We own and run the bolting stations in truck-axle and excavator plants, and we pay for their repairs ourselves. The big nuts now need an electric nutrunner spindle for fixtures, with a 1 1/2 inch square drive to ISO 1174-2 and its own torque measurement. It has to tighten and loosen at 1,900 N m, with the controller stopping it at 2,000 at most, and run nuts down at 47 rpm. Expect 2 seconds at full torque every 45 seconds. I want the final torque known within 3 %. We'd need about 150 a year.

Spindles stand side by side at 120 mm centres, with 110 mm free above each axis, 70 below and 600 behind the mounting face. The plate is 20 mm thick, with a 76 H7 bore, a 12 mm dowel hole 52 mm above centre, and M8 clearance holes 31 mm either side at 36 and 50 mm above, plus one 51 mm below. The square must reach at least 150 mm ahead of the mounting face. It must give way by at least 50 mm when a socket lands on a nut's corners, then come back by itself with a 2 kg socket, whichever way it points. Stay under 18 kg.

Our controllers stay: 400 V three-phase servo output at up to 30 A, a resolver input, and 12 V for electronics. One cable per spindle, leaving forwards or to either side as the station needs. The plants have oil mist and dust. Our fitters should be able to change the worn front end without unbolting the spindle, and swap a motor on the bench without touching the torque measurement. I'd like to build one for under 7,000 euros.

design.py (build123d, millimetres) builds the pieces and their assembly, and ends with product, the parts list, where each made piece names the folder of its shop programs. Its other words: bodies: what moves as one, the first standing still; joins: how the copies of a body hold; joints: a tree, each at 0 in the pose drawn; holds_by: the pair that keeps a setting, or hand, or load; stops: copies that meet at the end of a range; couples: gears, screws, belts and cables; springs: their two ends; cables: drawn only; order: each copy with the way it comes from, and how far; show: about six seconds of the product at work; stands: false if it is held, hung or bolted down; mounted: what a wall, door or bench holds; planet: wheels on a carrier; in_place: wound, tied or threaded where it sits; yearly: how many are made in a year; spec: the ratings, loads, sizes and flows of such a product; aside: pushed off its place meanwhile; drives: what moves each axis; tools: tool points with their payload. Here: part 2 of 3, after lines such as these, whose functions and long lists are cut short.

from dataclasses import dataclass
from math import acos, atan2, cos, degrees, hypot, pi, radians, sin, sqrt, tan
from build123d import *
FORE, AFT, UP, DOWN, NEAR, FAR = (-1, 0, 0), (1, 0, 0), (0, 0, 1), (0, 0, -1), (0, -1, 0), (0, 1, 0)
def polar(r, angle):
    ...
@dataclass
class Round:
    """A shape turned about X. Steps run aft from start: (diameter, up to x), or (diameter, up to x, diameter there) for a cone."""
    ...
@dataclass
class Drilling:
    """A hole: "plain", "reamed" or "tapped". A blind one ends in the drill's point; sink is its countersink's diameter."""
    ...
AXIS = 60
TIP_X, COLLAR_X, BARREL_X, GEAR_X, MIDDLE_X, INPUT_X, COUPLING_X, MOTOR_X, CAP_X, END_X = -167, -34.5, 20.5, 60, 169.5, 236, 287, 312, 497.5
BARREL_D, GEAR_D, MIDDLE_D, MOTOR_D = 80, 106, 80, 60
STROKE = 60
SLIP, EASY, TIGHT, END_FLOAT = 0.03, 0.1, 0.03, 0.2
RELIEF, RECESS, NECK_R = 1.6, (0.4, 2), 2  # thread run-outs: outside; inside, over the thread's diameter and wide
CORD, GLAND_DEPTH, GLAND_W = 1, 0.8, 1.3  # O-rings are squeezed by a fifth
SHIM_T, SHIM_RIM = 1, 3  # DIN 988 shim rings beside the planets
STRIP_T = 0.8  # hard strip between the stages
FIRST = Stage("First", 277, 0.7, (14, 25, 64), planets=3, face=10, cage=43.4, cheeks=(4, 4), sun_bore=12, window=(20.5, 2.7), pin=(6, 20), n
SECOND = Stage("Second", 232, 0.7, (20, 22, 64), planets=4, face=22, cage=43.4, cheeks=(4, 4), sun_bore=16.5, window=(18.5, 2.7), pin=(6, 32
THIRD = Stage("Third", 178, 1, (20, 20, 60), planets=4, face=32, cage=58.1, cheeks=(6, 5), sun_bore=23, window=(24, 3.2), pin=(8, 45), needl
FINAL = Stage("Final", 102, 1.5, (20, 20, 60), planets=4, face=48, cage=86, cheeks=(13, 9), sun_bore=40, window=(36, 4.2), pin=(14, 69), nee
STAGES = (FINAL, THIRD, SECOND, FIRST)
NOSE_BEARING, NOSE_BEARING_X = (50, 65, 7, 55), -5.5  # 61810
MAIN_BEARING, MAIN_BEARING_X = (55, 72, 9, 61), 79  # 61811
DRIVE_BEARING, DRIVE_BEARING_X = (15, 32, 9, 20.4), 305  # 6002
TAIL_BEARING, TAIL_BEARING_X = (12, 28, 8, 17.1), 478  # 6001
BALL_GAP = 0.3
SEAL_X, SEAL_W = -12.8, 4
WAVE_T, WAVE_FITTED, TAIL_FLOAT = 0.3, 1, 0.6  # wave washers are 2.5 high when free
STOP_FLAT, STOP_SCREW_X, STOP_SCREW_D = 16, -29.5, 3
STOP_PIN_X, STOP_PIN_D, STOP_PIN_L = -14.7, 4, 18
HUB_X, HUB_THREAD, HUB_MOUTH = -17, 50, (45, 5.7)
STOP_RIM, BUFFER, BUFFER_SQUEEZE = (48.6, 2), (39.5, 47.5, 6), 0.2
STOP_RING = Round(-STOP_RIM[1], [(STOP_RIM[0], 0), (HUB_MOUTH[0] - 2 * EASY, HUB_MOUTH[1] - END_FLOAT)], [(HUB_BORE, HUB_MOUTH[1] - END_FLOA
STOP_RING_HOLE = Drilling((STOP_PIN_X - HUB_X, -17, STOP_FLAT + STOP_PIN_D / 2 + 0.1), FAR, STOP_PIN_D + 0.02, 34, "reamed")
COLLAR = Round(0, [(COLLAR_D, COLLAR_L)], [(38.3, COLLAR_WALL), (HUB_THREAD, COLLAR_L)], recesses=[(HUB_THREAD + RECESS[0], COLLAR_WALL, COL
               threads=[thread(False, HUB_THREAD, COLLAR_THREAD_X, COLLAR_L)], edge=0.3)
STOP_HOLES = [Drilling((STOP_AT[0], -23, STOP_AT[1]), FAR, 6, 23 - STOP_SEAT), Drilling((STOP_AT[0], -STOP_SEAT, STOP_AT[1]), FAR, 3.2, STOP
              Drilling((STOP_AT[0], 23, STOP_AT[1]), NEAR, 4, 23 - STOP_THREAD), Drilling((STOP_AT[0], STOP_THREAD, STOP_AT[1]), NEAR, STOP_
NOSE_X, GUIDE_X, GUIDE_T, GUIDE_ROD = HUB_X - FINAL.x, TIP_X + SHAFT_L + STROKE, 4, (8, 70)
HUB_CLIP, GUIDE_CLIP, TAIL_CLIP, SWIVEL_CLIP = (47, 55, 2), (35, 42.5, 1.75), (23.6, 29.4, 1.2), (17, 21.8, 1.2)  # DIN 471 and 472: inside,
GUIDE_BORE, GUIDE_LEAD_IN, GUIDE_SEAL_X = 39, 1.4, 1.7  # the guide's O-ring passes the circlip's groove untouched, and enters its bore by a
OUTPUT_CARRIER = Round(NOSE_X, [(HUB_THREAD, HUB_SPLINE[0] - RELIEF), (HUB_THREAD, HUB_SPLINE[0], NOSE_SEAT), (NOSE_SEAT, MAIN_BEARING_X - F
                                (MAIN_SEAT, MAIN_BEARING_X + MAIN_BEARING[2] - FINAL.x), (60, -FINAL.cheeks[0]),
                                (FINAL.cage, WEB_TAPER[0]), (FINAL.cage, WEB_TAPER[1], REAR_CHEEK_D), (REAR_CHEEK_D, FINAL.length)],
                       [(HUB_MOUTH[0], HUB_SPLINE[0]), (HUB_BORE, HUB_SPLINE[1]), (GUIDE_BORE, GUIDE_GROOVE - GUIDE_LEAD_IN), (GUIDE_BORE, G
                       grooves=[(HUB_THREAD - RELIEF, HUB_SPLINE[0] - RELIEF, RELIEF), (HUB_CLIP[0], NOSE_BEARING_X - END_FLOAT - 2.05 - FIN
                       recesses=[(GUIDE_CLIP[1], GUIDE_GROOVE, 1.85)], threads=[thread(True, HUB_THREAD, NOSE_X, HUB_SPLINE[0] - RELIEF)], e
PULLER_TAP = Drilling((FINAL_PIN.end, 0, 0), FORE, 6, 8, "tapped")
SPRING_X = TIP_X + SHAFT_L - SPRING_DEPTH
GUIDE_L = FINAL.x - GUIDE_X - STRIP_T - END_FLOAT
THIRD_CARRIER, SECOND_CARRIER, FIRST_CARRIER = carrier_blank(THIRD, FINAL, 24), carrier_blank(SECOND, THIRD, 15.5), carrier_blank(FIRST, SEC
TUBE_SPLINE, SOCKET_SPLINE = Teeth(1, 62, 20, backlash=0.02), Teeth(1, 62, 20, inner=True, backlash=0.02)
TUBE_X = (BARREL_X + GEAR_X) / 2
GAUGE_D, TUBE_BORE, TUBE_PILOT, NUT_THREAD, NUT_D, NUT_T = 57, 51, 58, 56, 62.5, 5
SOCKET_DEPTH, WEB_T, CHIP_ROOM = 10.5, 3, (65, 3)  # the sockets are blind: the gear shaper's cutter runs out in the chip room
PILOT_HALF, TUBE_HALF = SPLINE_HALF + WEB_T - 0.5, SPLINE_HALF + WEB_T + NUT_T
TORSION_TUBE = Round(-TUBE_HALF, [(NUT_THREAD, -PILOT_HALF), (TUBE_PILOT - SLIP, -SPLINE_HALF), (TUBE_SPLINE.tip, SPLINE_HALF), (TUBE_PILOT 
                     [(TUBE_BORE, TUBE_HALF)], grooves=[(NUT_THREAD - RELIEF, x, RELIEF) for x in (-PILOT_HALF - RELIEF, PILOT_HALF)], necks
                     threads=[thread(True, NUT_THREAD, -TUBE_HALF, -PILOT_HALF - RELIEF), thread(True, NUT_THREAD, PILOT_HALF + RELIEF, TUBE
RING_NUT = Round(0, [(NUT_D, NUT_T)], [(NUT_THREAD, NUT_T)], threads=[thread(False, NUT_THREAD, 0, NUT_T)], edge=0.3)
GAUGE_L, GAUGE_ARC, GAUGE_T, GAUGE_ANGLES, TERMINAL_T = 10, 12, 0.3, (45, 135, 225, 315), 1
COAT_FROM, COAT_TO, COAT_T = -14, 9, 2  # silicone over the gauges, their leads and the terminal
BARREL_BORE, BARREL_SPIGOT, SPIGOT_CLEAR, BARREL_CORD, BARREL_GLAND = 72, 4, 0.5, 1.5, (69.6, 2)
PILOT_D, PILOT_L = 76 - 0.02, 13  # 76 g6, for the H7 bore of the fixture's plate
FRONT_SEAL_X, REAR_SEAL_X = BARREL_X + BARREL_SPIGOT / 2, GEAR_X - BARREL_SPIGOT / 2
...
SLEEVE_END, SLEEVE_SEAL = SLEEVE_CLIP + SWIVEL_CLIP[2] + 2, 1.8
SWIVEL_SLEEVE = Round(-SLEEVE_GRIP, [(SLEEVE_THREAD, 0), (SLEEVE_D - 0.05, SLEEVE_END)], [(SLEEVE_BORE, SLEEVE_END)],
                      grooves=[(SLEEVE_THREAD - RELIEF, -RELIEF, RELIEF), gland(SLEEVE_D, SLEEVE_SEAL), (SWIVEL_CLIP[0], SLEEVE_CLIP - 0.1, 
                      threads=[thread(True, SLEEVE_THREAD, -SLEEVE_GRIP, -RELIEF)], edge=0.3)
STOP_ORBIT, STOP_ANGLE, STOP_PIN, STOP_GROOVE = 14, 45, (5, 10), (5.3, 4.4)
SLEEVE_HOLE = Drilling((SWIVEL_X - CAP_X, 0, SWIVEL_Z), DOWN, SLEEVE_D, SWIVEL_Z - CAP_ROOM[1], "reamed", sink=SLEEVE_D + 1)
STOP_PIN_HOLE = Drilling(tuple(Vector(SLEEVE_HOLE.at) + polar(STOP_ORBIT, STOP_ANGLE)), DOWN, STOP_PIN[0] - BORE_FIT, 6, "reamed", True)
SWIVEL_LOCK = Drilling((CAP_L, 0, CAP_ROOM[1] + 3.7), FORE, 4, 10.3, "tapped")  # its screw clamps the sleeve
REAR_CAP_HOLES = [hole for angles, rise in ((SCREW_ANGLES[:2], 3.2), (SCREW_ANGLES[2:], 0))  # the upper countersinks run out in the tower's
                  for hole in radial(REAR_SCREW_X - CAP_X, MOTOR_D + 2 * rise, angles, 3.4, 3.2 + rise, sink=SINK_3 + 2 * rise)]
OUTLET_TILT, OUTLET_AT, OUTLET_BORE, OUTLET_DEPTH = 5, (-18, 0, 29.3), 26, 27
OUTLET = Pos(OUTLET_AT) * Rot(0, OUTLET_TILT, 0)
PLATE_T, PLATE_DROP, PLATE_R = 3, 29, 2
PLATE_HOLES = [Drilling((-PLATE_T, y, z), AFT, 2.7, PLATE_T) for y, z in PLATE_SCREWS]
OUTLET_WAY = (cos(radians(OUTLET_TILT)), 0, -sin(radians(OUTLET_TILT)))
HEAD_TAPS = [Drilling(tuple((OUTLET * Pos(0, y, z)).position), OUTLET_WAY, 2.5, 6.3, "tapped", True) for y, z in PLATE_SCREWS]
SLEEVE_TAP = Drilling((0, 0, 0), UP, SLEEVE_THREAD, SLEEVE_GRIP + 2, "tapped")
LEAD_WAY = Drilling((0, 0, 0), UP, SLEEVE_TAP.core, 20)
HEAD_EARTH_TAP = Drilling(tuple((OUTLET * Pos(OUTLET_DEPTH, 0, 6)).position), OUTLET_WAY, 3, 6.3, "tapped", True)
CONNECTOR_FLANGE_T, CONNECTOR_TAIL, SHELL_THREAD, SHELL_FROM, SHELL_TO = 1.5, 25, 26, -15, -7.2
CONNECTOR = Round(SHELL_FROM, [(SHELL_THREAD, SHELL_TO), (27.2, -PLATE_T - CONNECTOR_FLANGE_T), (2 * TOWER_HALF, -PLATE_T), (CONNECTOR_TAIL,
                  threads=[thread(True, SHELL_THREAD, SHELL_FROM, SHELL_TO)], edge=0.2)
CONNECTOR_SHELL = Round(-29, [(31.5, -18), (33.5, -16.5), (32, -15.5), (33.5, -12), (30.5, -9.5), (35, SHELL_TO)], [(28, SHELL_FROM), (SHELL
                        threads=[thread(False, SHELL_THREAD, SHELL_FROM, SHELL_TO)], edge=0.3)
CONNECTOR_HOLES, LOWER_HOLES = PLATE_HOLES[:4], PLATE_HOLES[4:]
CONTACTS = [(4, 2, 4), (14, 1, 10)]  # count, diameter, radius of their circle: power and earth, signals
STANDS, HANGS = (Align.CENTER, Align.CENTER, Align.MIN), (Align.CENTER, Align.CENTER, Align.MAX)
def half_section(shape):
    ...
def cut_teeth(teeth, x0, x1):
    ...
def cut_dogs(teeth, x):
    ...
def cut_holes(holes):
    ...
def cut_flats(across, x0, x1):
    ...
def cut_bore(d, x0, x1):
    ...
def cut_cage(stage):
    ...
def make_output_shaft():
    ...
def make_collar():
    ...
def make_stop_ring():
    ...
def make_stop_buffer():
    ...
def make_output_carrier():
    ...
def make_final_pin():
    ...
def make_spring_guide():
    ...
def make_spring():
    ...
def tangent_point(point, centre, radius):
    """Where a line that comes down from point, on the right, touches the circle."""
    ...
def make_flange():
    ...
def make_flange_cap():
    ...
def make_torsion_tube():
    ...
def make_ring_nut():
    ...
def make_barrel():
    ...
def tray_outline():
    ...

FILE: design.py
def make_board_tray():
    with BuildPart() as tray:
        extrude(tray_outline(), TRAY_T)
        cut_holes([Drilling((LEAD_HOLE.at[0], 0, TRAY_TOP), DOWN, LEAD_HOLE.d, TRAY_T), *TRAY_HOLES, *BOARD_TAPS, *FRONT_HOOD_TAPS])
    return tray.part


def make_transducer_board():
    with BuildPart() as board:
        with BuildSketch():
            RectangleRounded(BOARD_L, BOARD_W, BOARD_R)
            with Locations(*BOARD_SCREWS):
                Circle(BOARD_HOLE / 2, mode=Mode.SUBTRACT)
        extrude(amount=BOARD_T)
    return board.part


# ---- Gearbox
def make_gear_housing():
    with BuildPart() as housing:
        revolve(half_section(GEAR_HOUSING), Axis.X)
        cut_flats(*GEAR_FLATS)
        cut_holes(GEAR_HOOD_TAPS)
        cut_teeth(SOCKET_SPLINE, GEAR_HOUSING.start, SOCKET_DEPTH - 1)
        cut_teeth(FINAL.ring, *FINAL_RING)
    return housing.part


def make_middle_housing():
    with BuildPart() as housing:
        revolve(half_section(MIDDLE_HOUSING), Axis.X)
        cut_dogs(FINAL.ring, MIDDLE_HOUSING.start)
        cut_teeth(THIRD.ring, *THIRD_RING)
    return housing.part


def make_main_nut():
    with BuildPart() as nut:
        revolve(half_section(MAIN_NUT), Axis.X)
        cut_flats(*MAIN_FLATS)
    return nut.part


def make_input_housing():
    with BuildPart() as housing:
        revolve(half_section(INPUT_HOUSING), Axis.X)
        cut_dogs(THIRD.ring, INPUT_HOUSING.start)
        cut_flats(TONGUE_W, BUTT, INPUT_HOUSING.end)
        cut_holes(INPUT_PIN_HOLES + INPUT_HOOD_TAPS)
        cut_teeth(SECOND.ring, *INPUT_RING)
    return housing.part


def make_input_nut():
    with BuildPart() as nut:
        revolve(half_section(INPUT_NUT), Axis.X)
        cut_flats(*INPUT_FLATS)
    return nut.part


def make_motor_coupling():
    with BuildPart() as coupling:
        revolve(half_section(MOTOR_COUPLING), Axis.X)
        cut_holes(COUPLING_PIN_HOLES)
    return coupling.part


def inner_carrier(blank, stage, driven):
    with BuildPart() as carrier:
        revolve(half_section(blank), Axis.X)
        cut_cage(stage)
        cut_teeth(driven.sun, blank.start, blank.start + driven.gap + NECK_R)
    return carrier.part


def make_third_carrier():
    return inner_carrier(THIRD_CARRIER, THIRD, FINAL)


def make_second_carrier():
    return inner_carrier(SECOND_CARRIER, SECOND, THIRD)


def make_first_carrier():
    return inner_carrier(FIRST_CARRIER, FIRST, SECOND)


def planet(stage):
    with BuildPart() as wheel:
        revolve(half_section(stage.blank), Axis.X)
        cut_teeth(stage.planet, 0, stage.face)
    return wheel.part


def make_final_planet():
    return planet(FINAL)


def make_third_planet():
    return planet(THIRD)


def make_second_planet():
    return planet(SECOND)


def make_first_planet():
    return planet(FIRST)


def make_large_stage_washer():
    return ring(*LARGE_WASHER, STRIP_T)


def make_small_stage_washer():
    return ring(*SMALL_WASHER, STRIP_T)


def make_final_sun_washer():
    return ring(DISC_HOLE, FINAL.sun_bore - DISC_PLAY, STRIP_T)


def make_third_sun_washer():
    return ring(DISC_HOLE, THIRD.sun_bore - DISC_PLAY, STRIP_T)


def make_second_sun_washer():
    return ring(DISC_HOLE, SECOND.sun_bore - DISC_PLAY, STRIP_T)


# ---- Motor
def make_motor_tube():
    with BuildPart() as tube:
        revolve(half_section(MOTOR_TUBE), Axis.X)
        cut_flats(*MOTOR_FLATS)
        with Locations((TUBE_NOSE, 0, 0)):
            Box(SLOT_L, SLOT_W, MOTOR_D, align=(Align.MIN, Align.CENTER, Align.CENTER), mode=Mode.SUBTRACT)
        cut_holes(TUBE_HOLES + MOTOR_HOOD_TAPS)
    return tube.part


def make_motor_front_plate():
    with BuildPart() as plate:
        revolve(half_section(FRONT_PLATE), Axis.X)
        cut_holes(SPANNER_HOLES)
    return plate.part


def make_motor_rear_plate():
    with BuildPart() as plate:
        revolve(half_section(REAR_PLATE), Axis.X)
        with Locations((0, 0, WIRE_WAY_FLOOR)):
            Box(REAR_PLATE_L, WIRE_WAY_W, STATOR_D, align=(Align.MIN, Align.CENTER, Align.MIN), mode=Mode.SUBTRACT)
        cut_holes([*PLATE_TAPS, *CLAMP_TAPS, EARTH_TAP])
    return plate.part


def make_rotor_shaft():
    with BuildPart() as shaft:
        revolve(half_section(ROTOR_SHAFT), Axis.X)
        cut_teeth(FIRST.sun, 0, PINION_L + NECK_R)
    return shaft.part


# ---- Rear cap and cable outlet
def rear_cap_outline():
    y, z = tangent_point((TOWER_HALF, SWIVEL_Z), (0, 0), MOTOR_D / 2)
    with BuildSketch(Plane.YZ.offset(CAP_BROW)) as outline:
        with BuildLine():
            Polyline((y, z), (TOWER_HALF, SWIVEL_Z), (-TOWER_HALF, SWIVEL_Z), (-y, z))
            ThreePointArc((-y, z), (0, -MOTOR_D / 2), (y, z))
        make_face()
    return outline.sketch


def cap_room_outline(grow=0):
    width, roof, corner = CAP_ROOM
    with BuildSketch(Plane.YZ.offset(CAP_BROW)) as outline:
        RectangleRounded(width + 2 * grow, roof + grow, corner + grow, align=(Align.CENTER, Align.MIN))
    return outline.sketch


def cut_brow():
    """The brow leans forward over the motor."""
    with BuildSketch(Plane.XZ) as wedge:
        Polygon((0, -MOTOR_D), (0, CAP_KNEE), (CAP_BROW, SWIVEL_Z), (CAP_BROW, -MOTOR_D), align=None)
    extrude(wedge.sketch, MOTOR_D, both=True, mode=Mode.SUBTRACT)


def make_rear_cap():
    with BuildPart() as cap:
        extrude(rear_cap_outline(), CAP_L - CAP_BROW, dir=AFT)
        chamfer(cap.edges().group_by(Axis.X)[-1].sort_by(Axis.Z)[:-1], TOWER_EDGE)
        cut_brow()
        cut_bore(SADDLE_D, CAP_BROW, 0)
        cut_bore(STATOR_D, 0, CAP_DEPTH)
        extrude(cap_room_outline(), CAP_DEPTH - CAP_BROW, mode=Mode.SUBTRACT)
        extrude(cap_room_outline(BUNG_RIM), BUNG_SEAT - CAP_BROW, mode=Mode.SUBTRACT)
        cut_holes([SLEEVE_HOLE, STOP_PIN_HOLE, SWIVEL_LOCK, *REAR_CAP_HOLES])
    return cap.part


# It is slit from below with a knife, to go over the cable; the slit has no width
def make_cable_bung():
    with BuildPart() as bung:
        extrude(cap_room_outline(BUNG_SQUEEZE), BUNG_END - CAP_BROW)
        split(bisect_by=Plane.XY.offset(BUNG_STEP), keep=Keep.BOTTOM)
        extrude(cap_room_outline(BUNG_RIM + BUNG_SQUEEZE), BUNG_SEAT - CAP_BROW)
        cut_brow()
        cut_bore(MOTOR_D - 2 * BUNG_SQUEEZE, CAP_BROW, 0)
        cut_holes([Drilling((BUNG_END, 0, CABLE_Z), FORE, CABLE_D - 0.2, -CAP_BROW)])
    return bung.part


def arch_outline(drop):
    with BuildSketch(Plane.YZ) as outline:
        with BuildLine():
            Polyline((-TOWER_HALF, 0), (-TOWER_HALF, -drop), (TOWER_HALF, -drop), (TOWER_HALF, 0))
            ThreePointArc((TOWER_HALF, 0), (0, TOWER_HALF), (-TOWER_HALF, 0))
        make_face()
    return outline.sketch


def stop_groove_angle():
    """From the stop pin to the centre of each end of the groove."""
    return SWIVEL_RANGE / 2 - degrees((STOP_GROOVE[0] - STOP_PIN[0]) / 2 / STOP_ORBIT)


def make_tower_head():
    with BuildPart() as head:
        extrude(OUTLET * arch_outline(PLATE_DROP + 2), MOTOR_D, dir=OUTLET_WAY)
        split(bisect_by=Plane.XY)
        split(bisect_by=Plane.YZ.offset(END_X - SWIVEL_X), keep=Keep.BOTTOM)
        chamfer(head.edges().group_by(Axis.X)[-1].sort_by(Axis.Z)[1:], TOWER_EDGE)
        with Locations(OUTLET * Plane.YZ.location):
            Cylinder(OUTLET_BORE / 2, OUTLET_DEPTH, align=STANDS, mode=Mode.SUBTRACT)
        with BuildSketch():
            with BuildLine(mode=Mode.PRIVATE):
                path = CenterArc((0, 0), STOP_ORBIT, STOP_ANGLE - stop_groove_angle(), 2 * stop_groove_angle())
            SlotArc(path, STOP_GROOVE[0])
        extrude(amount=STOP_GROOVE[1], dir=UP, mode=Mode.SUBTRACT)
        cut_holes([LEAD_WAY, SLEEVE_TAP, HEAD_EARTH_TAP, *HEAD_TAPS])
    return head.part


def connector_plate_outline():
    with BuildSketch(Plane.YZ.offset(-PLATE_T)) as outline:
        Circle(TOWER_HALF)
        Rectangle(2 * TOWER_HALF, PLATE_DROP, align=(Align.CENTER, Align.MAX))
        fillet(outline.vertices().group_by(Axis.Y)[0], PLATE_R)
    return outline.sketch


def make_connector_plate():
    with BuildPart() as plate:
        extrude(connector_plate_outline(), PLATE_T, dir=AFT)
        cut_bore(CONNECTOR_TAIL + EASY, -PLATE_T, 0)
        cut_holes(PLATE_HOLES)
    return plate.part


def make_swivel_sleeve():
    with BuildPart() as sleeve:
        revolve(half_section(SWIVEL_SLEEVE), Axis.X)
    return sleeve.part


# ---- Wiring cover
def leaning_section(halves, z0, z1, x=0, grow=0, below=0, above=0):
    """A trapezium across the axis: halves wide at z0 and z1, grown sideways, and run on below and above."""
    lean = (halves[1] - halves[0]) / (z1 - z0)
    side = [(halves[0] + grow - lean * below, z0 - below), (halves[1] + grow + lean * above, z1 + above)]
    with BuildSketch(Plane.YZ.offset(x)) as section:
        Polygon(*side, *[(-y, z) for y, z in side[::-1]], align=None)
    return section.sketch


def hood_form(hood, wall=0):
    """The hood's outer body or, with a wall, the room inside it."""
    low, high = min(z for _, z in hood.skirt), max(z for _, z in hood.roof)
    roof, skirt, length = hood.roof, hood.skirt, hood.skirt[-1][0]
    if wall:
        roof = [(x, z - wall) for x, z in [(-1, roof[0][1]), *roof[1:-1], (length + 1, roof[-1][1])]]
        skirt = [(-1, low - 1), (length + 1, low - 1)]

    def half(z):
        return hood.halves[0] + (hood.halves[1] - hood.halves[0]) * (z - low) / (high - low)

    with BuildPart() as form:
        with BuildSketch(Plane.XZ):
            Polygon(*skirt, *roof[::-1], align=None)
        extrude(amount=MOTOR_D, both=True)
        extrude(leaning_section(hood.halves, low, high, -2, -wall, 2, 2), length + 4, mode=Mode.INTERSECT)
        if hood.crown:
            Cylinder(hood.crown - wall, 4 * length, rotation=(0, 90, 0), mode=Mode.INTERSECT)
        for (x0, z0), (x1, z1), (x2, z2) in hood.facets:
            for side in (-1, 1):
                a, b, c = Vector(x0, side * half(z0), z0), Vector(x1, side * half(z1), z1), Vector(x2, side * MOUTH_HALF, z2)
                normal = (b - a).cross(c - a)
                split(bisect_by=Plane(a, z_dir=normal * side * normal.Y).offset(-wall), keep=Keep.BOTTOM)
        if wall:
            for x, _ in hood.mouths:
                split(bisect_by=Plane((x, 0, 0), z_dir=FORE if x else AFT).offset(MOUTH_DEPTH + wall))
        else:
            roofs = [e for f in form.faces() if f.normal_at().Z > 0.8 for e in f.edges()]
            fillet([e for f in form.faces() if abs(f.normal_at().Y) > 0.8 for e in f.edges() if e in roofs], HOOD_EDGE)
    return form.part


def hood_shell(hood):
    body, room = hood_form(hood), hood_form(hood, HOOD_WALL)
    with BuildPart() as shell:
        add(body)
        add(room, mode=Mode.SUBTRACT)
        for x, z in hood.mouths:  # a socket for the duct, and a rib that it stops on
            way = FORE if x else AFT
            extrude(leaning_section(DUCT_HALVES, z, z + DUCT_H, x, MOUTH_PLAY, 6), MOUTH_DEPTH, dir=way, mode=Mode.SUBTRACT)
            extrude(leaning_section(DUCT_HALVES, z, z + DUCT_H, x, -DUCT_WALL, 6, -DUCT_WALL), MOUTH_DEPTH + HOOD_WALL, dir=way, mode=Mode.SUBTRACT)
        for x, y, foot, seat in hood.posts:
            top = [z for at, z in hood.roof if at <= x][-1] - (HOOD_WALL + 0.5 if hood.crown else HOOD_WALL / 2)
            with Locations((x, -y, foot), (x, y, foot)):
                Cylinder(POST_D / 2, top - foot, align=STANDS)
            cut_holes([Drilling((x, side * y, top + 2), DOWN, d, top + 2 - z) for side in (-1, 1) for d, z in ((6.3, seat), (3.6, foot))])
        for saddle in hood.saddles:
            cut_bore(*saddle)
    return shell.part


def make_front_hood():
    return hood_shell(FRONT_HOOD)


def make_middle_hood():
    return hood_shell(MIDDLE_HOOD)


def make_rear_hood():
    return hood_shell(REAR_HOOD)


def duct(length, z, on):
    with BuildPart() as channel:
        extrude(leaning_section(DUCT_HALVES, z, z + DUCT_H), length)
        fillet(channel.edges().filter_by(Axis.X).group_by(Axis.Z)[-1], HOOD_EDGE)
        extrude(leaning_section(DUCT_HALVES, z, z + DUCT_H, 0, -DUCT_WALL, 1, -DUCT_WALL), length, mode=Mode.SUBTRACT)
        with Locations(*[(x, 0, on / 2 + FOOT_RISE) for x in (FOOT_INSET, length - FOOT_INSET)]):
            Box(FOOT_T, 2 * DUCT_HALVES[0] - DUCT_WALL, FOOT_RISE + 1, align=HANGS)
            Box(FOOT_T, FOOT_GAP, FOOT_RISE + 1, align=HANGS, mode=Mode.SUBTRACT)
        cut_bore(on, 0, length)
    return channel.part

def make_short_duct():
    return duct(SHORT_DUCT_L, SHORT_DUCT_Z, GEAR_D)


def make_long_duct():
    return duct(LONG_DUCT_L, LONG_DUCT_Z, MOTOR_D)


# ---- Bought parts, along z
HEAD_D = {2.5: 4.5, 3: 5.5, 4: 7}  # ISO 4762
KEY = {2.5: 2, 3: 2.5, 4: 3}


def ring(bore, outside, length):
    with BuildPart() as part:
        with BuildSketch():
            Circle(outside / 2)
            Circle(bore / 2, mode=Mode.SUBTRACT)
        extrude(amount=length)
    return part.part


def hexagon(across, z):
    with BuildSketch(Plane.XY.offset(z)) as outline:
        RegularPolygon(across / 2, 6, major_radius=False)
    return outline.sketch


def cap_screw(d, length):
    with BuildPart() as screw:
        Cylinder(d / 2, length, align=HANGS)
        Cylinder(HEAD_D[d] / 2, d, align=STANDS)
        chamfer([screw.edges().sort_by(Axis.Z)[k] for k in (0, -1)], d / 10)
        extrude(hexagon(KEY[d], d), -0.55 * d, mode=Mode.SUBTRACT)
    return screw.part


def countersunk_screw(d, length):
    with BuildPart() as screw:
        Cylinder(d / 2, length, align=HANGS)
        chamfer(screw.edges().sort_by(Axis.Z)[0], d / 10)
        Cone(d / 2, 1.12 * d, 0.62 * d, align=HANGS)
        extrude(hexagon(KEY[d] - 0.5, 0), -0.44 * d, mode=Mode.SUBTRACT)
    return screw.part


def set_screw(d, length):
    with BuildPart() as screw:
        Cylinder(d / 2, length, align=HANGS)
        chamfer(screw.edges().sort_by(Axis.Z)[0], 0.12 * d)
        extrude(hexagon(d / 2, 0), -0.4 * d, mode=Mode.SUBTRACT)
    return screw.part


def dowel(d, length):
    with BuildPart() as pin:
        Cylinder(d / 2, length, align=STANDS)
        chamfer(pin.edges().filter_by(GeomType.CIRCLE), min(d / 10, 0.8))
    return pin.part


def bearing(bore, outside, width, land):
    return ring(bore, land, width), ring(land + 2 * BALL_GAP, outside, width)


def circlip(inside, outside, thickness):
    with BuildPart() as clip:
        add(ring(inside, outside, thickness))
        Box(outside, inside / 8, 4 * thickness, align=(Align.MIN, Align.CENTER, Align.CENTER), mode=Mode.SUBTRACT)
        with Locations(*[polar((inside + outside) / 4, a) for a in (-10, 10)]):
            Hole((outside - inside) / 10)
    return clip.part


def wave_washer(bore, outside):
    crest = WAVE_FITTED + 0.1 - WAVE_T
    wave = [(outside * across, high) for across, high in ((-0.6, 0), (-0.38, 0), (-0.1, crest), (0.1, crest), (0.38, 0), (0.6, 0))]
    with BuildPart() as washer:
        add(ring(bore, outside, 2 * WAVE_FITTED))
        with BuildSketch(Plane.YZ):
            Polygon(*wave, *[(y, z + WAVE_T) for y, z in wave[::-1]], align=None)
        extrude(amount=outside, both=True, mode=Mode.INTERSECT)
    return washer.part


def o_ring(pilot, cord=CORD):
    with BuildPart() as seal:
        Torus((pilot - cord) / 2, cord / 2)
    return seal.part


def needle_set(stage):
    return ring(stage.pin[0], stage.needles[0] - 0.01, stage.needles[1] - END_FLOAT)


def make_lip_seal():
    bore, outside = NOSE_BEARING[0] / 2, NOSE_BEARING[1] / 2
    with BuildPart() as seal:
        with BuildSketch(Plane.XZ):
            Polygon((bore + 2.8, 0), (outside, 0), (outside, SEAL_W), (outside - 1.5, SEAL_W), (outside - 1.5, 1.2), (bore + 3.5, 1.2), (bore + 1, SEAL_W - 0.3), (bore - 0.2, SEAL_W - 1), align=None)
        revolve()
    return seal.part


def make_motor_stator():
    with BuildPart() as stator:
        add(ring(STATOR_BORE, STATOR_D - BOND, STATOR_L))
        with Locations((0, 0, -WINDING_L)):
            add(ring(STATOR_BORE + 2, WINDING_D, STATOR_L + 2 * WINDING_L))
        ends = stator.edges().filter_by(GeomType.CIRCLE).group_by(Axis.Z)
        fillet(ends[0] + ends[-1], 2)
    return stator.part


def make_resolver_nut():
    with BuildPart() as nut:
        extrude(hexagon(13, 0), 6.8)
        Cylinder(6.1, 9.2, align=STANDS)
        fillet(nut.edges().sort_by(Axis.Z)[-1], 1)
        Hole(4)
    return nut.part


def make_grommet():
    with BuildPart() as grommet:
        Cylinder(LEAD_HOLE.d / 2 + 0.1, GROMMET_L, align=HANGS)
        Cylinder(GROMMET_RIM / 2, 1, align=STANDS)
        Hole(GROMMET_BORE / 2)
    return grommet.part


def make_earth_lug():
    with BuildPart() as lug:
        add(ring(3.2, 6, 0.5))
        with Locations((2.5, 0, 0)):
            Box(4, 3, 0.5, align=(Align.MIN, Align.CENTER, Align.MIN))
        with Locations((5, 0, 0)):
            Box(3, 3, 3, align=STANDS)
    return lug.part


def foil(thickness):
    """A patch that lies on the torsion tube, about X."""
    with BuildPart() as patch:
        with BuildSketch(Plane.XY.rotated((-GAUGE_ARC / 2, 0, 0))), Locations((0, GAUGE_D / 2)):
            Rectangle(GAUGE_L if thickness == GAUGE_T else GAUGE_L / 2, thickness, align=(Align.CENTER, Align.MIN))
        revolve(axis=Axis.X, revolution_arc=GAUGE_ARC)
    return patch.part


def patches():
    """The gauges and the terminal, about the torsion tube's origin."""
    return [Rot(a, 0, 0) * foil(GAUGE_T) for a in GAUGE_ANGLES], Pos(LEAD_X - TUBE_X, 0, 0) * Rot(90, 0, 0) * foil(TERMINAL_T)


def make_gauge_coat():
    gauges, terminal = patches()
    with BuildPart() as coat:
        revolve(half_section(Round(COAT_FROM, [(GAUGE_D + 2 * COAT_T, COAT_TO)], [(GAUGE_D, COAT_TO)], edge=0)), Axis.X)
        fillet(coat.edges().filter_by(GeomType.CIRCLE).group_by(SortBy.RADIUS)[-1], COAT_T - 0.5)
        add([*gauges, terminal], mode=Mode.SUBTRACT)
    return coat.part


def keyed_outline(size, z, inset=0):
    """A plug's section; two cut corners key it."""
    with BuildSketch(Plane.XY.offset(z)) as outline:
        with Locations((0, inset)):
            Rectangle(size[0] - 2 * inset, size[1] - 2 * inset, align=(Align.CENTER, Align.MIN))
        chamfer(outline.vertices().group_by(Axis.Y)[-1], size[1] / 4)
    return outline.sketch


def keyed_socket(size):
    with BuildPart() as socket:
        extrude(keyed_outline(size, 0), size[2])
        extrude(keyed_outline(size, size[2], SOCKET_WALL), -0.7 * size[2], mode=Mode.SUBTRACT)
    return socket.part


def keyed_plug(size):
    with BuildPart() as body:
        extrude(keyed_outline(size, size[2]), size[2])
        extrude(keyed_outline(size, size[2], SOCKET_WALL - 0.01), -0.6 * size[2])
    return body.part


def plug(poles):
    with BuildPart() as body:
        Box(PLUG_L, PLUG_PITCH * poles + 3.25, PLUG_H, align=STANDS)
        with Locations((0, 0, PLUG_H)):
            Box(PLUG_L / 2, 3, 0.8, align=STANDS)
    return body.part


def make_connector():
    with BuildPart() as connector:
        revolve(half_section(CONNECTOR), Axis.X)
        with BuildSketch(Plane.YZ.offset(SHELL_FROM)):
            for count, d, radius in CONTACTS:
                with PolarLocations(radius, count):
                    Circle(d / 2)
            with Locations((0, SHELL_THREAD / 2 - 1.2)):
                Rectangle(2.5, 1.2)
        extrude(amount=-9)
        with BuildSketch(Plane.YZ.offset(-PLATE_T)), Locations(*[hole.at[1:] for hole in CONNECTOR_HOLES]):
            Circle(CONNECTOR_HOLES[0].d / 2)
        extrude(amount=-CONNECTOR_FLANGE_T, mode=Mode.SUBTRACT)
    return connector.part


def make_connector_shell():
    with BuildPart() as shell:
        revolve(half_section(CONNECTOR_SHELL), Axis.X)
    return shell.part


# ---- Places
def on_axis(x, turn=0):
    return Pos(x, 0, AXIS) * Rot(turn, 0, 0)


def along_axis(x):
    return on_axis(x) * Rot(0, 90, 0)


def sun_turn(stage, carrier_turn):
    """The angle at which a sun meshes with its planets."""
    return carrier_turn * stage.ratio + (0 if stage.planet.count % 2 else 180 / stage.sun.count)


TURN = {"Final": 0}
for driven, driver in zip(STAGES, ("Third", "Second", "First", "Rotor")):
    TURN[driver] = sun_turn(driven, TURN[driven.name]) % (360 / driven.sun.count)


def planet_angles(stage):
    return [TURN[stage.name] + a for a in stage.angles]


def planet_places(stage):
    return [on_axis(stage.x + SHIM_T + END_FLOAT / 2, a) * Pos(0, stage.orbit, 0) * Rot(-a * stage.ring.count / stage.planet.count, 0, 0) for a in planet_angles(stage)]


def on_pins(stage, *offsets):
    return [on_axis(stage.x + x, a) * Pos(0, stage.orbit, 0) * Rot(0, 90, 0) for a in planet_angles(stage) for x in offsets]


def needle_places(stage):
    pitch = stage.face / stage.rows
    return on_pins(stage, *[SHIM_T + (k + 0.5) * pitch - (stage.needles[1] - END_FLOAT) / 2 for k in range(stage.rows)])


def seats(x, holes, lift=0):
    return [on_axis(x) * hole.seat(lift) for hole in holes]


def spread(piece, places):
    return [place * piece for place in places]


HEAD_PLACE = Pos(SWIVEL_X, 0, AXIS + SWIVEL_Z)
HEAD_LUG_PLACE = HEAD_PLACE * Plane(HEAD_EARTH_TAP.at, FAR, -Vector(OUTLET_WAY)).location
BOARD_PLACE = Pos(BARREL_X + BOARD_X, 0, AXIS + BOARD_Z)
LEAD_X = BARREL_X + LEAD_HOLE.at[0]
MOTOR_SOCKET_PLACE = on_axis(MOTOR_SOCKET_X) * Plane((0, 0, WIRE_WAY_FLOOR), FAR, AFT).location
RESOLVER_SOCKET_PLACE = on_axis(RESOLVER_X + RESOLVER_L) * Plane((0, *RESOLVER_SOCKET_AT), NEAR, UP).location

if __name__ == "__main__":
    nose_rings, main_rings, drive_rings, tail_rings = (bearing(*b) for b in (NOSE_BEARING, MAIN_BEARING, DRIVE_BEARING, TAIL_BEARING))
    pins = {s.name: spread(Rot(0, -90, 0) * make_final_pin() if s is FINAL else dowel(*s.pin), on_pins(s, s.length - s.pin[1])) for s in STAGES}
    needles = {s.name: spread(needle_set(s), needle_places(s)) for s in STAGES}
    shims = {s.name: spread(ring(s.pin[0] + 0.1, s.pin[0] + 2 * SHIM_RIM, SHIM_T), on_pins(s, 0, s.gap - SHIM_T)) for s in STAGES}
    hood_seats = [Pos(h.x + x, side * y, AXIS + seat) for h in (FRONT_HOOD, MIDDLE_HOOD, REAR_HOOD) for x, y, _, seat in h.posts for side in (-1, 1)]
    assembly = Compound(children=[
        on_axis(0) * make_flange(),  # Flange-1
        on_axis(0) * make_flange_cap(),  # Flange cap-1
        *spread(cap_screw(3, 16), seats(0, CAP_HOLES)),  # Flange cap screw
        on_axis(0) * DOWEL_HOLE.seat(PILOT_L - DOWEL_L) * dowel(DOWEL_D, DOWEL_L),  # Locating pin-1
        on_axis(TUBE_X) * make_torsion_tube(),  # Torsion tube-1
        *spread(make_ring_nut(), [on_axis(TUBE_X - TUBE_HALF), on_axis(TUBE_X + TUBE_HALF - NUT_T)]),  # Ring nut
        *spread(foil(GAUGE_T), [on_axis(TUBE_X, a) for a in GAUGE_ANGLES]),  # Strain gauge
        on_axis(LEAD_X, 90) * foil(TERMINAL_T),  # Bridge terminal-1
        on_axis(TUBE_X) * make_gauge_coat(),  # Gauge coat-1
        *spread(o_ring(BARREL_BORE, BARREL_CORD), [along_axis(FRONT_SEAL_X), along_axis(REAR_SEAL_X)]),  # Barrel O-ring
        on_axis(BARREL_X) * make_barrel(),  # Barrel-1
        *spread(cap_screw(4, 40), seats(BARREL_X, BARREL_HOLES)),  # Barrel screw
        on_axis(GEAR_X) * make_gear_housing(),  # Gear housing-1
        on_axis(MIDDLE_X) * make_middle_housing(),  # Middle housing-1
        on_axis(MIDDLE_X) * make_main_nut(),  # Main nut-1
        on_axis(INPUT_X) * make_input_housing(),  # Input housing-1
        on_axis(INPUT_X) * make_input_nut(),  # Input nut-1
        on_axis(COUPLING_X) * make_motor_coupling(),  # Motor coupling-1
        along_axis(MIDDLE_X + MAIN_SEAL_X) * o_ring(MAIN_PILOT),  # Large O-ring-1
        along_axis(INPUT_X + INPUT_SEAL_X) * o_ring(INPUT_PILOT),  # Middle O-ring-1
        along_axis(FRONT_PLATE_X + PLATE_SEAL_X) * o_ring(PLATE_PILOT),  # Small O-ring-1
        on_axis(TIP_X) * make_output_shaft(),  # Output shaft-1
        on_axis(COLLAR_X) * make_collar(),  # Collar-1
        on_axis(COLLAR_X) * STOP_HOLES[1].seat() * cap_screw(STOP_SCREW_D, 30),  # Stop screw-1
        along_axis(HUB_X + STOP_RING.start - BUFFER[2]) * make_stop_buffer(),  # Stop buffer-1
        on_axis(HUB_X) * make_stop_ring(),  # Stop ring-1
        on_axis(HUB_X) * STOP_RING_HOLE.seat(-(STOP_RING_HOLE.depth + STOP_PIN_L) / 2) * dowel(STOP_PIN_D, STOP_PIN_L),  # Stop pin-1
        along_axis(SPRING_X) * make_spring(),  # Spring-1
        on_axis(GUIDE_X) * make_spring_guide(),  # Spring guide-1
        along_axis(GUIDE_X + GUIDE_L - GUIDE_ROD[1]) * dowel(*GUIDE_ROD),  # Guide rod-1
        along_axis(GUIDE_X + GUIDE_SEAL_X) * o_ring(GUIDE_BORE),  # Guide O-ring-1
        along_axis(GUIDE_X + GUIDE_T) * circlip(*GUIDE_CLIP),  # Guide circlip-1
        along_axis(SEAL_X) * make_lip_seal(),  # Lip seal-1
        along_axis(NOSE_BEARING_X - END_FLOAT - HUB_CLIP[2]) * circlip(*HUB_CLIP),  # Hub circlip-1
        along_axis(NOSE_BEARING_X) * nose_rings[0],  # Nose bearing inner-1
        along_axis(NOSE_BEARING_X) * nose_rings[1],  # Nose bearing outer-1
        along_axis(MAIN_BEARING_X) * main_rings[0],  # Main bearing inner-1
        along_axis(MAIN_BEARING_X) * main_rings[1],  # Main bearing outer-1
        on_axis(FINAL.x) * make_output_carrier(),  # Output carrier-1
        on_axis(THIRD.x, TURN["Third"]) * make_third_carrier(),  # Third carrier-1
        on_axis(SECOND.x, TURN["Second"]) * make_second_carrier(),  # Second carrier-1
        on_axis(FIRST.x, TURN["First"]) * make_first_carrier(),  # First carrier-1
        *spread(make_final_planet(), planet_places(FINAL)),  # Final planet
        *spread(make_third_planet(), planet_places(THIRD)),  # Third planet
        *spread(make_second_planet(), planet_places(SECOND)),  # Second planet
        *spread(make_first_planet(), planet_places(FIRST)),  # First planet
        *pins["Final"],  # Final pin
        *pins["Third"],  # Third pin
        *pins["Second"],  # Second pin
        *pins["First"],  # First pin
        *needles["Final"],  # Final needle set
        *needles["Third"],  # Third needle set
        *needles["Second"],  # Second needle set
        *needles["First"],  # First needle set
        *shims["Final"],  # Final thrust washer
        *shims["Third"],  # Third thrust washer
        *shims["Second"],  # Second thrust washer
        *shims["First"],  # First thrust washer
        along_axis(FINAL.x - STRIP_T - END_FLOAT) * make_final_sun_washer(),  # Final sun washer-1
        along_axis(THIRD.x - STRIP_T - END_FLOAT) * make_third_sun_washer(),  # Third sun washer-1
        along_axis(SECOND.x - STRIP_T - END_FLOAT) * make_second_sun_washer(),  # Second sun washer-1
        along_axis(THIRD.x + THIRD.length + END_FLOAT) * make_large_stage_washer(),  # Large stage washer-1
        along_axis(FIRST.x + FIRST.length + END_FLOAT) * make_small_stage_washer(),  # Small stage washer-1
        on_axis(MOTOR_X) * make_motor_tube(),  # Motor tube-1
        on_axis(FRONT_PLATE_X) * make_motor_front_plate(),  # Motor front plate-1
        on_axis(REAR_PLATE_X) * make_motor_rear_plate(),  # Motor rear plate-1
        along_axis(STATOR_X) * make_motor_stator(),  # Motor stator-1
        along_axis(STATOR_X) * ring(MAGNET_BORE, MAGNET_D, STATOR_L),  # Motor rotor-1
        on_axis(ROTOR_X, TURN["Rotor"]) * make_rotor_shaft(),  # Rotor shaft-1
        along_axis(DRIVE_BEARING_X) * drive_rings[0],  # Drive bearing inner-1
        along_axis(DRIVE_BEARING_X) * drive_rings[1],  # Drive bearing outer-1
        along_axis(TAIL_BEARING_X) * tail_rings[0],  # Tail bearing inner-1
        along_axis(TAIL_BEARING_X) * tail_rings[1],  # Tail bearing outer-1
        along_axis(TAIL_BEARING_X + TAIL_BEARING[2]) * wave_washer(23, 27.5),  # Bearing wave washer-1
        along_axis(TAIL_BEARING_X - TAIL_FLOAT - TAIL_CLIP[2]) * circlip(*TAIL_CLIP),  # Tail circlip-1
        along_axis(RESOLVER_X) * ring(RESOLVER_GAP[1], RESOLVER_D - SLIP, RESOLVER_L),  # Resolver stator-1
        along_axis(RESOLVER_X) * ring(RESOLVER_BORE, RESOLVER_GAP[0], RESOLVER_L),  # Resolver rotor-1
        along_axis(RESOLVER_X + RESOLVER_L) * make_resolver_nut(),  # Resolver nut-1
        MOTOR_SOCKET_PLACE * keyed_socket(MOTOR_SOCKET),  # Motor socket-1
        MOTOR_SOCKET_PLACE * keyed_plug(MOTOR_SOCKET),  # Motor plug-1
        RESOLVER_SOCKET_PLACE * keyed_socket(RESOLVER_SOCKET),  # Resolver socket-1
        RESOLVER_SOCKET_PLACE * keyed_plug(RESOLVER_SOCKET),  # Resolver plug-1
        *spread(ring(3.2, 7, 0.5), seats(REAR_PLATE_X, CLAMP_TAPS, RESOLVER_PROUD)),  # Clamp washer
        *spread(cap_screw(3, 6), seats(REAR_PLATE_X, CLAMP_TAPS, RESOLVER_PROUD + 0.5)),  # Clamp screw
        on_axis(REAR_PLATE_X) * Plane(EARTH_TAP.at, (0, *polar(1, 135)), AFT).location * make_earth_lug(),  # Earth lug-1
        on_axis(REAR_PLATE_X) * EARTH_TAP.seat(0.5) * cap_screw(3, 6),  # Earth screw-1
        on_axis(CAP_X) * make_rear_cap(),  # Rear cap-1
        on_axis(CAP_X) * make_cable_bung(),  # Cable bung-1
        *spread(countersunk_screw(3, 8), [seat for x in (TUBE_SCREW_X, REAR_SCREW_X) for seat in seats(MOTOR_X + x - TUBE_SCREW_X, TUBE_HOLES, -0.19)]),  # Motor screw
        on_axis(CAP_X) * STOP_PIN_HOLE.seat(-STOP_PIN_HOLE.depth) * dowel(*STOP_PIN),  # Swivel stop pin-1
        on_axis(CAP_X) * SWIVEL_LOCK.seat(-0.03) * set_screw(4, 10),  # Swivel lock screw-1
        HEAD_PLACE * make_tower_head(),  # Tower head-1
        HEAD_LUG_PLACE * make_earth_lug(),  # Earth lug-2
        HEAD_LUG_PLACE * Pos(0, 0, 0.5) * cap_screw(3, 6),  # Earth screw-2
        HEAD_PLACE * Rot(0, 90, 0) * make_swivel_sleeve(),  # Swivel sleeve-1
        HEAD_PLACE * Pos(0, 0, -SLEEVE_CLIP) * wave_washer(SLEEVE_D + 0.3, 23),  # Swivel wave washer-1
        HEAD_PLACE * Pos(0, 0, -SLEEVE_CLIP - SWIVEL_CLIP[2]) * circlip(*SWIVEL_CLIP),  # Swivel circlip-1
        HEAD_PLACE * Pos(0, 0, -SLEEVE_SEAL) * o_ring(SLEEVE_D),  # Swivel O-ring-1
        HEAD_PLACE * OUTLET * make_connector_plate(),  # Connector plate-1
        *spread(cap_screw(2.5, 8), [HEAD_PLACE * OUTLET * hole.seat() for hole in LOWER_HOLES]),  # Plate screw
        HEAD_PLACE * OUTLET * make_connector(),  # Connector-1
        *spread(cap_screw(2.5, 10), [HEAD_PLACE * OUTLET * hole.seat(CONNECTOR_FLANGE_T) for hole in CONNECTOR_HOLES]),  # Connector screw
        HEAD_PLACE * OUTLET * make_connector_shell(),  # Connector shell-1
        on_axis(BARREL_X) * make_board_tray(),  # Board tray-1
        Pos(LEAD_X, 0, AXIS + TRAY_TOP) * make_grommet(),  # Grommet-1
        *spread(countersunk_screw(4, 10), seats(BARREL_X, TRAY_HOLES, -0.12)),  # Tray screw
        *spread(ring(3.2, 6, SPACER_H), seats(BARREL_X, BOARD_TAPS)),  # Board spacer
        BOARD_PLACE * make_transducer_board(),  # Transducer board-1
        *spread(cap_screw(3, 8), seats(BARREL_X, BOARD_TAPS, SPACER_H + BOARD_T)),  # Board screw
        BOARD_PLACE * Pos(-PLUG_X, 0, BOARD_T) * plug(4),  # Bridge plug-1
        BOARD_PLACE * Pos(PLUG_X, 0, BOARD_T) * plug(6),  # Signal plug-1
        on_axis(FRONT_HOOD.x) * make_front_hood(),  # Front hood-1
        on_axis(MIDDLE_HOOD.x) * make_middle_hood(),  # Middle hood-1
        on_axis(REAR_HOOD.x) * make_rear_hood(),  # Rear hood-1
        on_axis(SHORT_DUCT_X) * make_short_duct(),  # Short duct-1
        on_axis(LONG_DUCT_X) * make_long_duct(),  # Long duct-1
        *spread(cap_screw(3, 20), hood_seats),  # Hood screw
    ])


# ---- The product. 42CrMo4 is bought quenched and tempered
ALLOY, CASE, ALUMINIUM, STAINLESS, STRIP, NBR = "alloy steel 42CrMo4", "case-hardening steel 16MnCr5", "aluminium 6061-T6", "stainless steel 303", "spring steel", "rubber NBR"
BLACK, ANODISED, RED = "blackened steel", "black anodised", "#a3161e paint"
CARRIERS = {"Final": ("spindle", "Output carrier-1"), "Third": ("third carrier", "Third carrier-1"), "Second": ("second carrier", "Second carrier-1"), "First": ("first carrier", "First carrier-1")}
SUNS = dict(zip(CARRIERS, [*list(CARRIERS.values())[1:], ("rotor", "Rotor shaft-1")]))
# 7.2 N m are 42 kPa in the air gap, and give 2,290 N m at the square, or 2,140 with the magnets 60 K warm; the ratings are estimates
MOTOR = "frameless brushless servo motor 54 x 120, 400 V, 20000 rpm, 1.5 N m continuous, 6 N m intermittent, 7.2 N m peak, end windings potted in epoxy, with PTC thermistor as thermal protector"
RESOLVER = "frameless resolver size 15, 37 x 16, 7 V 10 kHz"


def made(name, material, finish, threads=(), holes=()):
    return {name: {"folder": name.lower().replace(" ", "_"), "material": material, "finish": finish, "threads": [*threads, *(h.thread() for h in holes if h.kind == "tapped")]}}


def bought(name, material="steel", finish="steel", **more):
    return {"bought": name, "material": material, "finish": finish, **more}


def bearing_rings(place, kind, *grams):
    return {f"{place} bearing {part}": bought(f"ball bearing {kind}", grams=mass) for part, mass in zip(("inner", "outer"), grams)}


def copies(name, count, first=1):
    return [f"{name}-{k}" for k in range(first, first + count)]


def cage_parts(stage):
    return [CARRIERS[stage.name][1], *copies(f"{stage.name} pin", stage.planets), *copies(f"{stage.name} needle set", stage.planets * stage.rows), *copies(f"{stage.name} thrust washer", 2 * stage.planets)]


def planets_of(stage):
    """Each planet's body, copy and angle."""
    return [(f"{stage.name.lower()} planet {k}", f"{stage.name} planet-{k}", a) for k, a in enumerate(planet_angles(stage), 1)]


def point(x, y=0, z=0):
    return [x, y, AXIS + z]


def hinge(name, on, at):
    return {"name": name, "type": "hinge", "on": on, "moves": name, "at": at, "axis": FORE}


def put(what, way=None, travel=0):
    return {"put": [what] if isinstance(what, str) else what, **({"from": way, "travel": travel} if way else {})}


def fitted(name, way, travel, *steps):
    """A group that is built aside and then put in."""
    return [{"group": name, "steps": list(steps)}, put(f"@{name}", way, travel)]


def planets_in(stage):
    steps = []
    for k, (body, wheel, angle) in enumerate(planets_of(stage), 1):
        front, rear = copies(f"{stage.name} thrust washer", 2, 2 * k - 1)
        needles = [put(name, AFT, stage.gap) for name in copies(f"{stage.name} needle set", stage.rows, (k - 1) * stage.rows + 1)]
        steps += fitted(body, (0, *polar(1, angle)), stage.cage / 2, put(wheel), *needles, put(front, FORE, 5), put(rear, AFT, 5))
    return [*steps, put(copies(f"{stage.name} pin", stage.planets), AFT, stage.pin[1] + 5)]


def wire(d, colour, *through):
    return {"d": d, "finish": f"{colour} plastic", "through": list(through)}


def via(x, y, z, way):
    return ["frame", point(x, y, z), way]


def to_connector(x, y):
    """Up through the swivel sleeve, x and y off its middle, and forward to a contact."""
    contact = (HEAD_PLACE * OUTLET * Pos(CONNECTOR.end, y, 1.5 * x)).position
    return [via(SWIVEL_X + x, y, 42, UP), ["outlet", point(SWIVEL_X + x, y, 63), UP], ["outlet", contact, -Vector(OUTLET_WAY)]]


def motor_leads(d, colour, x, y):
    """From the winding to the socket, and from the plug to the connector."""
    z = WIRE_WAY_FLOOR + MOTOR_SOCKET[1] / 2
    return [wire(d, colour, via(STATOR_X + STATOR_L, y, 23.5, AFT), via(MOTOR_SOCKET_X, y, z, AFT)),
            wire(d, colour, via(MOTOR_SOCKET_X + 2 * MOTOR_SOCKET[2], y, z, AFT), via(SWIVEL_X + x, y, z + 10, UP), *to_connector(x, y))]


def gauge_lead(angle, x):
    """From a gauge, round the torsion tube, to the terminal on top."""
    side = 1 if angle < 90 else -1
    turns = [angle + side * a for a in range(10, abs(90 - angle) - 15, 25)] + [90 - side * GAUGE_ARC / 2]
    r = GAUGE_D / 2 + 0.5
    return wire(0.6, "white", via(TUBE_X - GAUGE_L / 2 + 1, *polar(r, angle), FORE), *(via(x, *polar(r, a), (0, *polar(side, a + 90))) for a in turns))


product = {
    "name": "Fixtured inline nutrunner spindle, 1,900 N m",
    "yearly": 150,
    "pieces": {
        **made("Output shaft", ALLOY, BLACK),
        **made("Collar", STAINLESS, "stainless steel", COLLAR.threads, STOP_HOLES),
        **made("Stop ring", ALLOY, "steel"),
        **made("Stop buffer", NBR, "black rubber"),  # 90 Shore A
        **made("Spring", STRIP, "steel"),
        **made("Spring guide", "steel C45", "steel"),
        **made("Output carrier", ALLOY, "steel", OUTPUT_CARRIER.threads),
        **made("Final pin", CASE, "steel", holes=[PULLER_TAP]),
        **made("Flange", ALLOY, BLACK, holes=MOUNT_HOLES + BARREL_TAPS + CAP_TAPS),
        **made("Flange cap", ALUMINIUM, ANODISED),
        **made("Torsion tube", "stainless steel 420", "stainless steel", TORSION_TUBE.threads),
        **made("Ring nut", ALLOY, BLACK, RING_NUT.threads),
        **made("Barrel", "steel C45", BLACK, holes=TRAY_TAPS),
        **made("Board tray", "mild steel S235", "zinc steel", holes=BOARD_TAPS + FRONT_HOOD_TAPS),
        **made("Transducer board", "FR4", "green"),  # lacquered after soldering; its two plugs are sealed with silicone once they are in
        **made("Gear housing", ALLOY, BLACK, GEAR_HOUSING.threads, GEAR_HOOD_TAPS),
        **made("Middle housing", ALLOY, BLACK, MIDDLE_HOUSING.threads),
        **made("Input housing", ALLOY, BLACK, INPUT_HOUSING.threads, INPUT_HOOD_TAPS),

        **made("Main nut", ALLOY, BLACK, MAIN_NUT.threads), **made("Input nut", ALLOY, BLACK, INPUT_NUT.threads), **made("Motor coupling", ALLOY, BLACK, MOTOR_COUPLING.threads),
        **made("Third carrier", CASE, "steel"), **made("Second carrier", CASE, "steel"), **made("First carrier", CASE, "steel"),
        **made("Final planet", CASE, "steel"), **made("Third planet", CASE, "steel"), **made("Second planet", CASE, "steel"), **made("First planet", CASE, "steel"),
        **made("Final sun washer", STRIP, "steel"), **made("Third sun washer", STRIP, "steel"), **made("Second sun washer", STRIP, "steel"),
        **made("Large stage washer", STRIP, "steel"), **made("Small stage washer", STRIP, "steel"),
        **made("Rotor shaft", CASE, "steel", ROTOR_SHAFT.threads),
        **made("Motor tube", ALUMINIUM, ANODISED, MOTOR_TUBE.threads, MOTOR_HOOD_TAPS),
        **made("Motor front plate", ALUMINIUM, "aluminium", FRONT_PLATE.threads),
        **made("Motor rear plate", ALUMINIUM, "aluminium", holes=[*PLATE_TAPS, *CLAMP_TAPS, EARTH_TAP]),
        **made("Rear cap", ALUMINIUM, ANODISED, holes=[SWIVEL_LOCK]),
        **made("Tower head", ALUMINIUM, ANODISED, holes=[SLEEVE_TAP, HEAD_EARTH_TAP, *HEAD_TAPS]),
        **made("Connector plate", ALUMINIUM, ANODISED),
        **made("Cable bung", NBR, "black rubber"),
        **made("Swivel sleeve", STAINLESS, "stainless steel", SWIVEL_SLEEVE.threads),
        **made("Front hood", "PA12", RED), **made("Middle hood", "PA12", RED), **made("Rear hood", "PA12", RED), **made("Short duct", "PA12", RED), **made("Long duct", "PA12", RED),
        "Motor stator": bought(MOTOR, finish="copper", grams=1300),
        "Motor rotor": bought(MOTOR, grams=400),
        "Resolver stator": bought(RESOLVER, finish="copper", grams=50),
        "Resolver rotor": bought(RESOLVER, grams=20),
        "Connector": bought("circular hybrid flange receptacle with flange seal, 4 power contacts 630 V 30 A, 14 signal contacts", "aluminium", ANODISED, grams=35, threads=CONNECTOR.threads),
        "Connector shell": bought("coupling shell M26x1 of the receptacle", "aluminium", ANODISED, threads=CONNECTOR_SHELL.threads),
        "Motor socket": bought("keyed hybrid socket, 3 power contacts 500 V 30 A, 2 signal contacts", "PA6", "black plastic", grams=1.5),
        "Motor plug": bought("keyed hybrid plug, 3 power contacts 500 V 30 A, 2 signal contacts", "PA6", "black plastic", grams=1.5),
        "Resolver socket": bought("keyed signal socket, 6 poles", "PA6", "white plastic", grams=0.3),
        "Resolver plug": bought("keyed signal plug, 6 poles", "PA6", "white plastic", grams=0.3),
        "Strain gauge": bought("foil shear strain gauge 350 ohm", "polyimide", "#c98a2b plastic", grams=0.1),
        "Bridge terminal": bought("bondable solder terminal, 4 pads", "polyimide", "copper", grams=0.1),
        "Gauge coat": bought("neutral-cure silicone potting compound", "silicone", "white rubber"),
        "Bridge plug": bought("JST GH header with latching plug, 4 poles", "PA6", "white plastic", grams=0.3),
        "Signal plug": bought("JST GH header with latching plug, 6 poles", "PA6", "white plastic", grams=0.4),
        "Grommet": bought("slit sleeve grommet 1.5x10x22", NBR, "black rubber"),
        "Earth lug": bought("crimp ring terminal M3, 1.5 mm2", "copper", "tin"),
        **bearing_rings("Nose", "61810-2RS/C3 50x65x7", 22, 30), **bearing_rings("Main", "61811-2RS/C3 55x72x9", 35, 48),
        **bearing_rings("Drive", "6002-2RZ/C3 15x32x9", 11, 19), **bearing_rings("Tail", "6001-2RZ/C3 12x28x8", 8, 14),
        **{f"{s.name} pin": bought(f"hardened and ground dowel pin {s.pin[0]}x{s.pin[1]}, tolerance h6") for s in STAGES[1:]},
        **{f"{s.name} needle set": bought(f"needle roller bearing, caged, K {s.pin[0]}x{s.needles[0]}x{s.needles[1]}") for s in STAGES},
        **{f"{s.name} thrust washer": bought(f"DIN 988 hardened shim washer {s.pin[0]}x{s.pin[0] + 2 * SHIM_RIM}x{SHIM_T}") for s in STAGES},
        "Lip seal": bought("radial shaft lip seal 50x65x4", NBR, "black rubber"),
        **{f"{place} O-ring": bought(f"ORING {size}", NBR, "black rubber") for place, size in
           (("Barrel", "69x1.5"), ("Large", "94x1"), ("Middle", "63x1"), ("Small", "46x1"), ("Guide", "37x1"), ("Swivel", "16x1"))},
        "Hub circlip": bought("DIN 471 circlip 50x2", STRIP, BLACK, flexible=True),
        "Guide circlip": bought("DIN 472 circlip 40x1.75", STRIP, BLACK, flexible=True),
        "Tail circlip": bought("DIN 472 circlip 28x1.2", STRIP, BLACK, flexible=True),
        "Swivel circlip": bought("DIN 471 circlip 18x1.2", STRIP, BLACK, flexible=True),
        "Bearing wave washer": bought("wave spring washer 23x27.5", STRIP, flexible=True),
        "Swivel wave washer": bought("wave spring washer 18.3x23", STRIP, flexible=True),
        "Locating pin": bought("ISO 8734 hardened dowel pin 12x30"),
        "Stop pin": bought("ISO 8734 hardened dowel pin 4x18"),
        "Guide rod": bought("ISO 8734 hardened dowel pin 8x70"),
        "Swivel stop pin": bought("DIN 6325 hardened dowel pin 5x10"),
        # Screws, nuts, coupling, connector shell, swivel sleeve and motor front plate are set with thread locker, but for the earth screws and the swivel's lock
        "Swivel lock screw": {"bought": "ISO4026 M4x10", "finish": BLACK},
        "Stop screw": {"bought": "ISO4762 M3x30"},
        "Barrel screw": {"bought": "ISO4762 M4x40"},
        "Tray screw": {"bought": "ISO10642 M4x10"},
        "Board screw": {"bought": "ISO4762 M3x8"},
        "Board spacer": bought("spacer 3.2x6x3", "brass", "brass"),
        "Clamp screw": {"bought": "ISO4762 M3x6"},
        "Clamp washer": {"bought": "ISO7089 M3"},
        "Earth screw": {"bought": "ISO4762 M3x6"},
        "Resolver nut": {"bought": "ISO10511 M8x1"},
        "Flange cap screw": {"bought": "ISO4762 M3x16", "finish": BLACK},
        "Motor screw": {"bought": "ISO10642 M3x8", "finish": BLACK},
        "Plate screw": {"bought": "ISO4762 M2.5x8", "finish": BLACK},
        "Connector screw": {"bought": "ISO4762 M2.5x10", "finish": BLACK},
        "Hood screw": {"bought": "ISO4762 M3x20", "finish": BLACK},
    },
    "bodies": {  # thrust, sun and stage washers float, and are counted with a neighbour
        "frame": ["Flange-1"],
        "spindle": [*cage_parts(FINAL), "Collar-1", "Stop screw-1", "Stop buffer-1", "Stop ring-1", "Stop pin-1", "Spring-1", "Spring guide-1", "Guide rod-1", "Guide O-ring-1", "Guide circlip-1",
                    "Hub circlip-1", "Nose bearing inner-1", "Main bearing inner-1", "Final sun washer-1"],
        "shaft": ["Output shaft-1"],
        "third carrier": [*cage_parts(THIRD), "Third sun washer-1"],
        "second carrier": [*cage_parts(SECOND), "Second sun washer-1"],
        "first carrier": cage_parts(FIRST),
        "rotor": ["Rotor shaft-1", "Motor rotor-1", "Drive bearing inner-1", "Tail bearing inner-1", "Resolver rotor-1", "Resolver nut-1"],
        "outlet": ["Tower head-1", "Earth lug-2", "Earth screw-2", "Swivel sleeve-1", "Swivel O-ring-1", "Swivel wave washer-1", "Swivel circlip-1", "Connector plate-1",
                   *copies("Plate screw", 2), "Connector-1", *copies("Connector screw", 4), "Connector shell-1"],
        **{body: [wheel] for s in STAGES for body, wheel, _ in planets_of(s)},
    },
    "joins": [
        ["Locating pin-1", "Flange-1", "press"], ["Lip seal-1", "Flange-1", "press"], ["Grommet-1", "Board tray-1", "press"],
        ["Nose bearing inner-1", "Output carrier-1", "press"], ["Main bearing inner-1", "Output carrier-1", "press"], ["Guide rod-1", "Spring guide-1", "press"], ["Stop buffer-1", "Stop ring-1", "glue"],
        ["Nose bearing outer-1", "Flange-1", "glue"], ["Main bearing outer-1", "Gear housing-1", "glue"],
        ["Drive bearing inner-1", "Rotor shaft-1", "press"], ["Tail bearing inner-1", "Rotor shaft-1", "press"],
        ["Motor socket-1", "Motor rear plate-1", "glue"], ["Motor plug-1", "Motor socket-1", "press"],
        ["Resolver socket-1", "Resolver stator-1", "glue"], ["Resolver plug-1", "Resolver socket-1", "press"],
        ["Motor stator-1", "Motor tube-1", "glue"], ["Motor rotor-1", "Rotor shaft-1", "glue"],
        ["Swivel stop pin-1", "Rear cap-1", "press"], ["Cable bung-1", "Rear cap-1", "glue"],
        ["Bridge plug-1", "Transducer board-1", "solder"], ["Signal plug-1", "Transducer board-1", "solder"],
        *[[patch, "Torsion tube-1", "glue"] for patch in [*copies("Strain gauge", 4), "Bridge terminal-1", "Gauge coat-1"]],
        *[[pin, CARRIERS[s.name][1], "press"] for s in STAGES for pin in copies(f"{s.name} pin", s.planets)],
    ],
    "joints": [
        hinge("spindle", "frame", point(TUBE_X)),
        {"name": "slide", "type": "slide", "on": "spindle", "moves": "shaft", "at": point(0), "axis": AFT, "range": [0, STROKE]},
        {"name": "outlet", "type": "hinge", "on": "frame", "moves": "outlet", "at": point(SWIVEL_X, 0, SWIVEL_Z), "axis": UP, "range": [-SWIVEL_RANGE / 2, SWIVEL_RANGE / 2],
         "holds_by": ["Swivel lock screw-1", "Swivel sleeve-1"]},
        *[hinge(CARRIERS[s.name][0], "frame", point(s.x + s.gap / 2)) for s in STAGES[1:]],  # they have no bearing and centre on their planets
        hinge("rotor", "frame", point(STATOR_X + STATOR_L / 2)),
        *[hinge(body, CARRIERS[s.name][0], point(s.x + s.gap / 2, *polar(s.orbit, a))) for s in STAGES for body, _, a in planets_of(s)],
    ],
    "stops": [{"joint": "slide", "at": 0, "between": ["Output shaft-1", "Stop pin-1"]}, {"joint": "slide", "at": STROKE, "between": ["Output shaft-1", "Spring guide-1"]},
              *[{"joint": "outlet", "at": side * SWIVEL_RANGE / 2, "between": ["Tower head-1", "Swivel stop pin-1"]} for side in (-1, 1)]],
    "couples": [
        *[{"follows": SUNS[s.name][0], "drive": CARRIERS[s.name][0], "ratio": s.ratio, "between": [SUNS[s.name][1], f"{s.name} planet-1"], "planet": True} for s in STAGES],
        *[{"follows": body, "drive": CARRIERS[s.name][0], "ratio": -s.ring.count / s.planet.count, "between": [wheel, housing], "planet": True}
          for s, housing in zip(STAGES, ("Gear housing-1", "Middle housing-1", "Input housing-1", "Input housing-1")) for body, wheel, _ in planets_of(s)],
    ],
    "springs": [{"copy": "Spring-1", "from": ["shaft", point(SPRING_X)], "to": ["spindle", point(GUIDE_X)]}],
    # A nutrunner is rated for tightening, a second or two in each cycle: 1,900 N m take the motor's intermittent 6 N m, and the controller stops at 2,000
    "drives": [{"joint": "spindle", "by": ["Motor stator-1", "Motor rotor-1"], "rated": 1900, "peak": 2000, "speed": 282, "brake": False}],
    "tools": [{"on": "Output shaft-1", "at": point(TIP_X), "payload_kg": 2}],
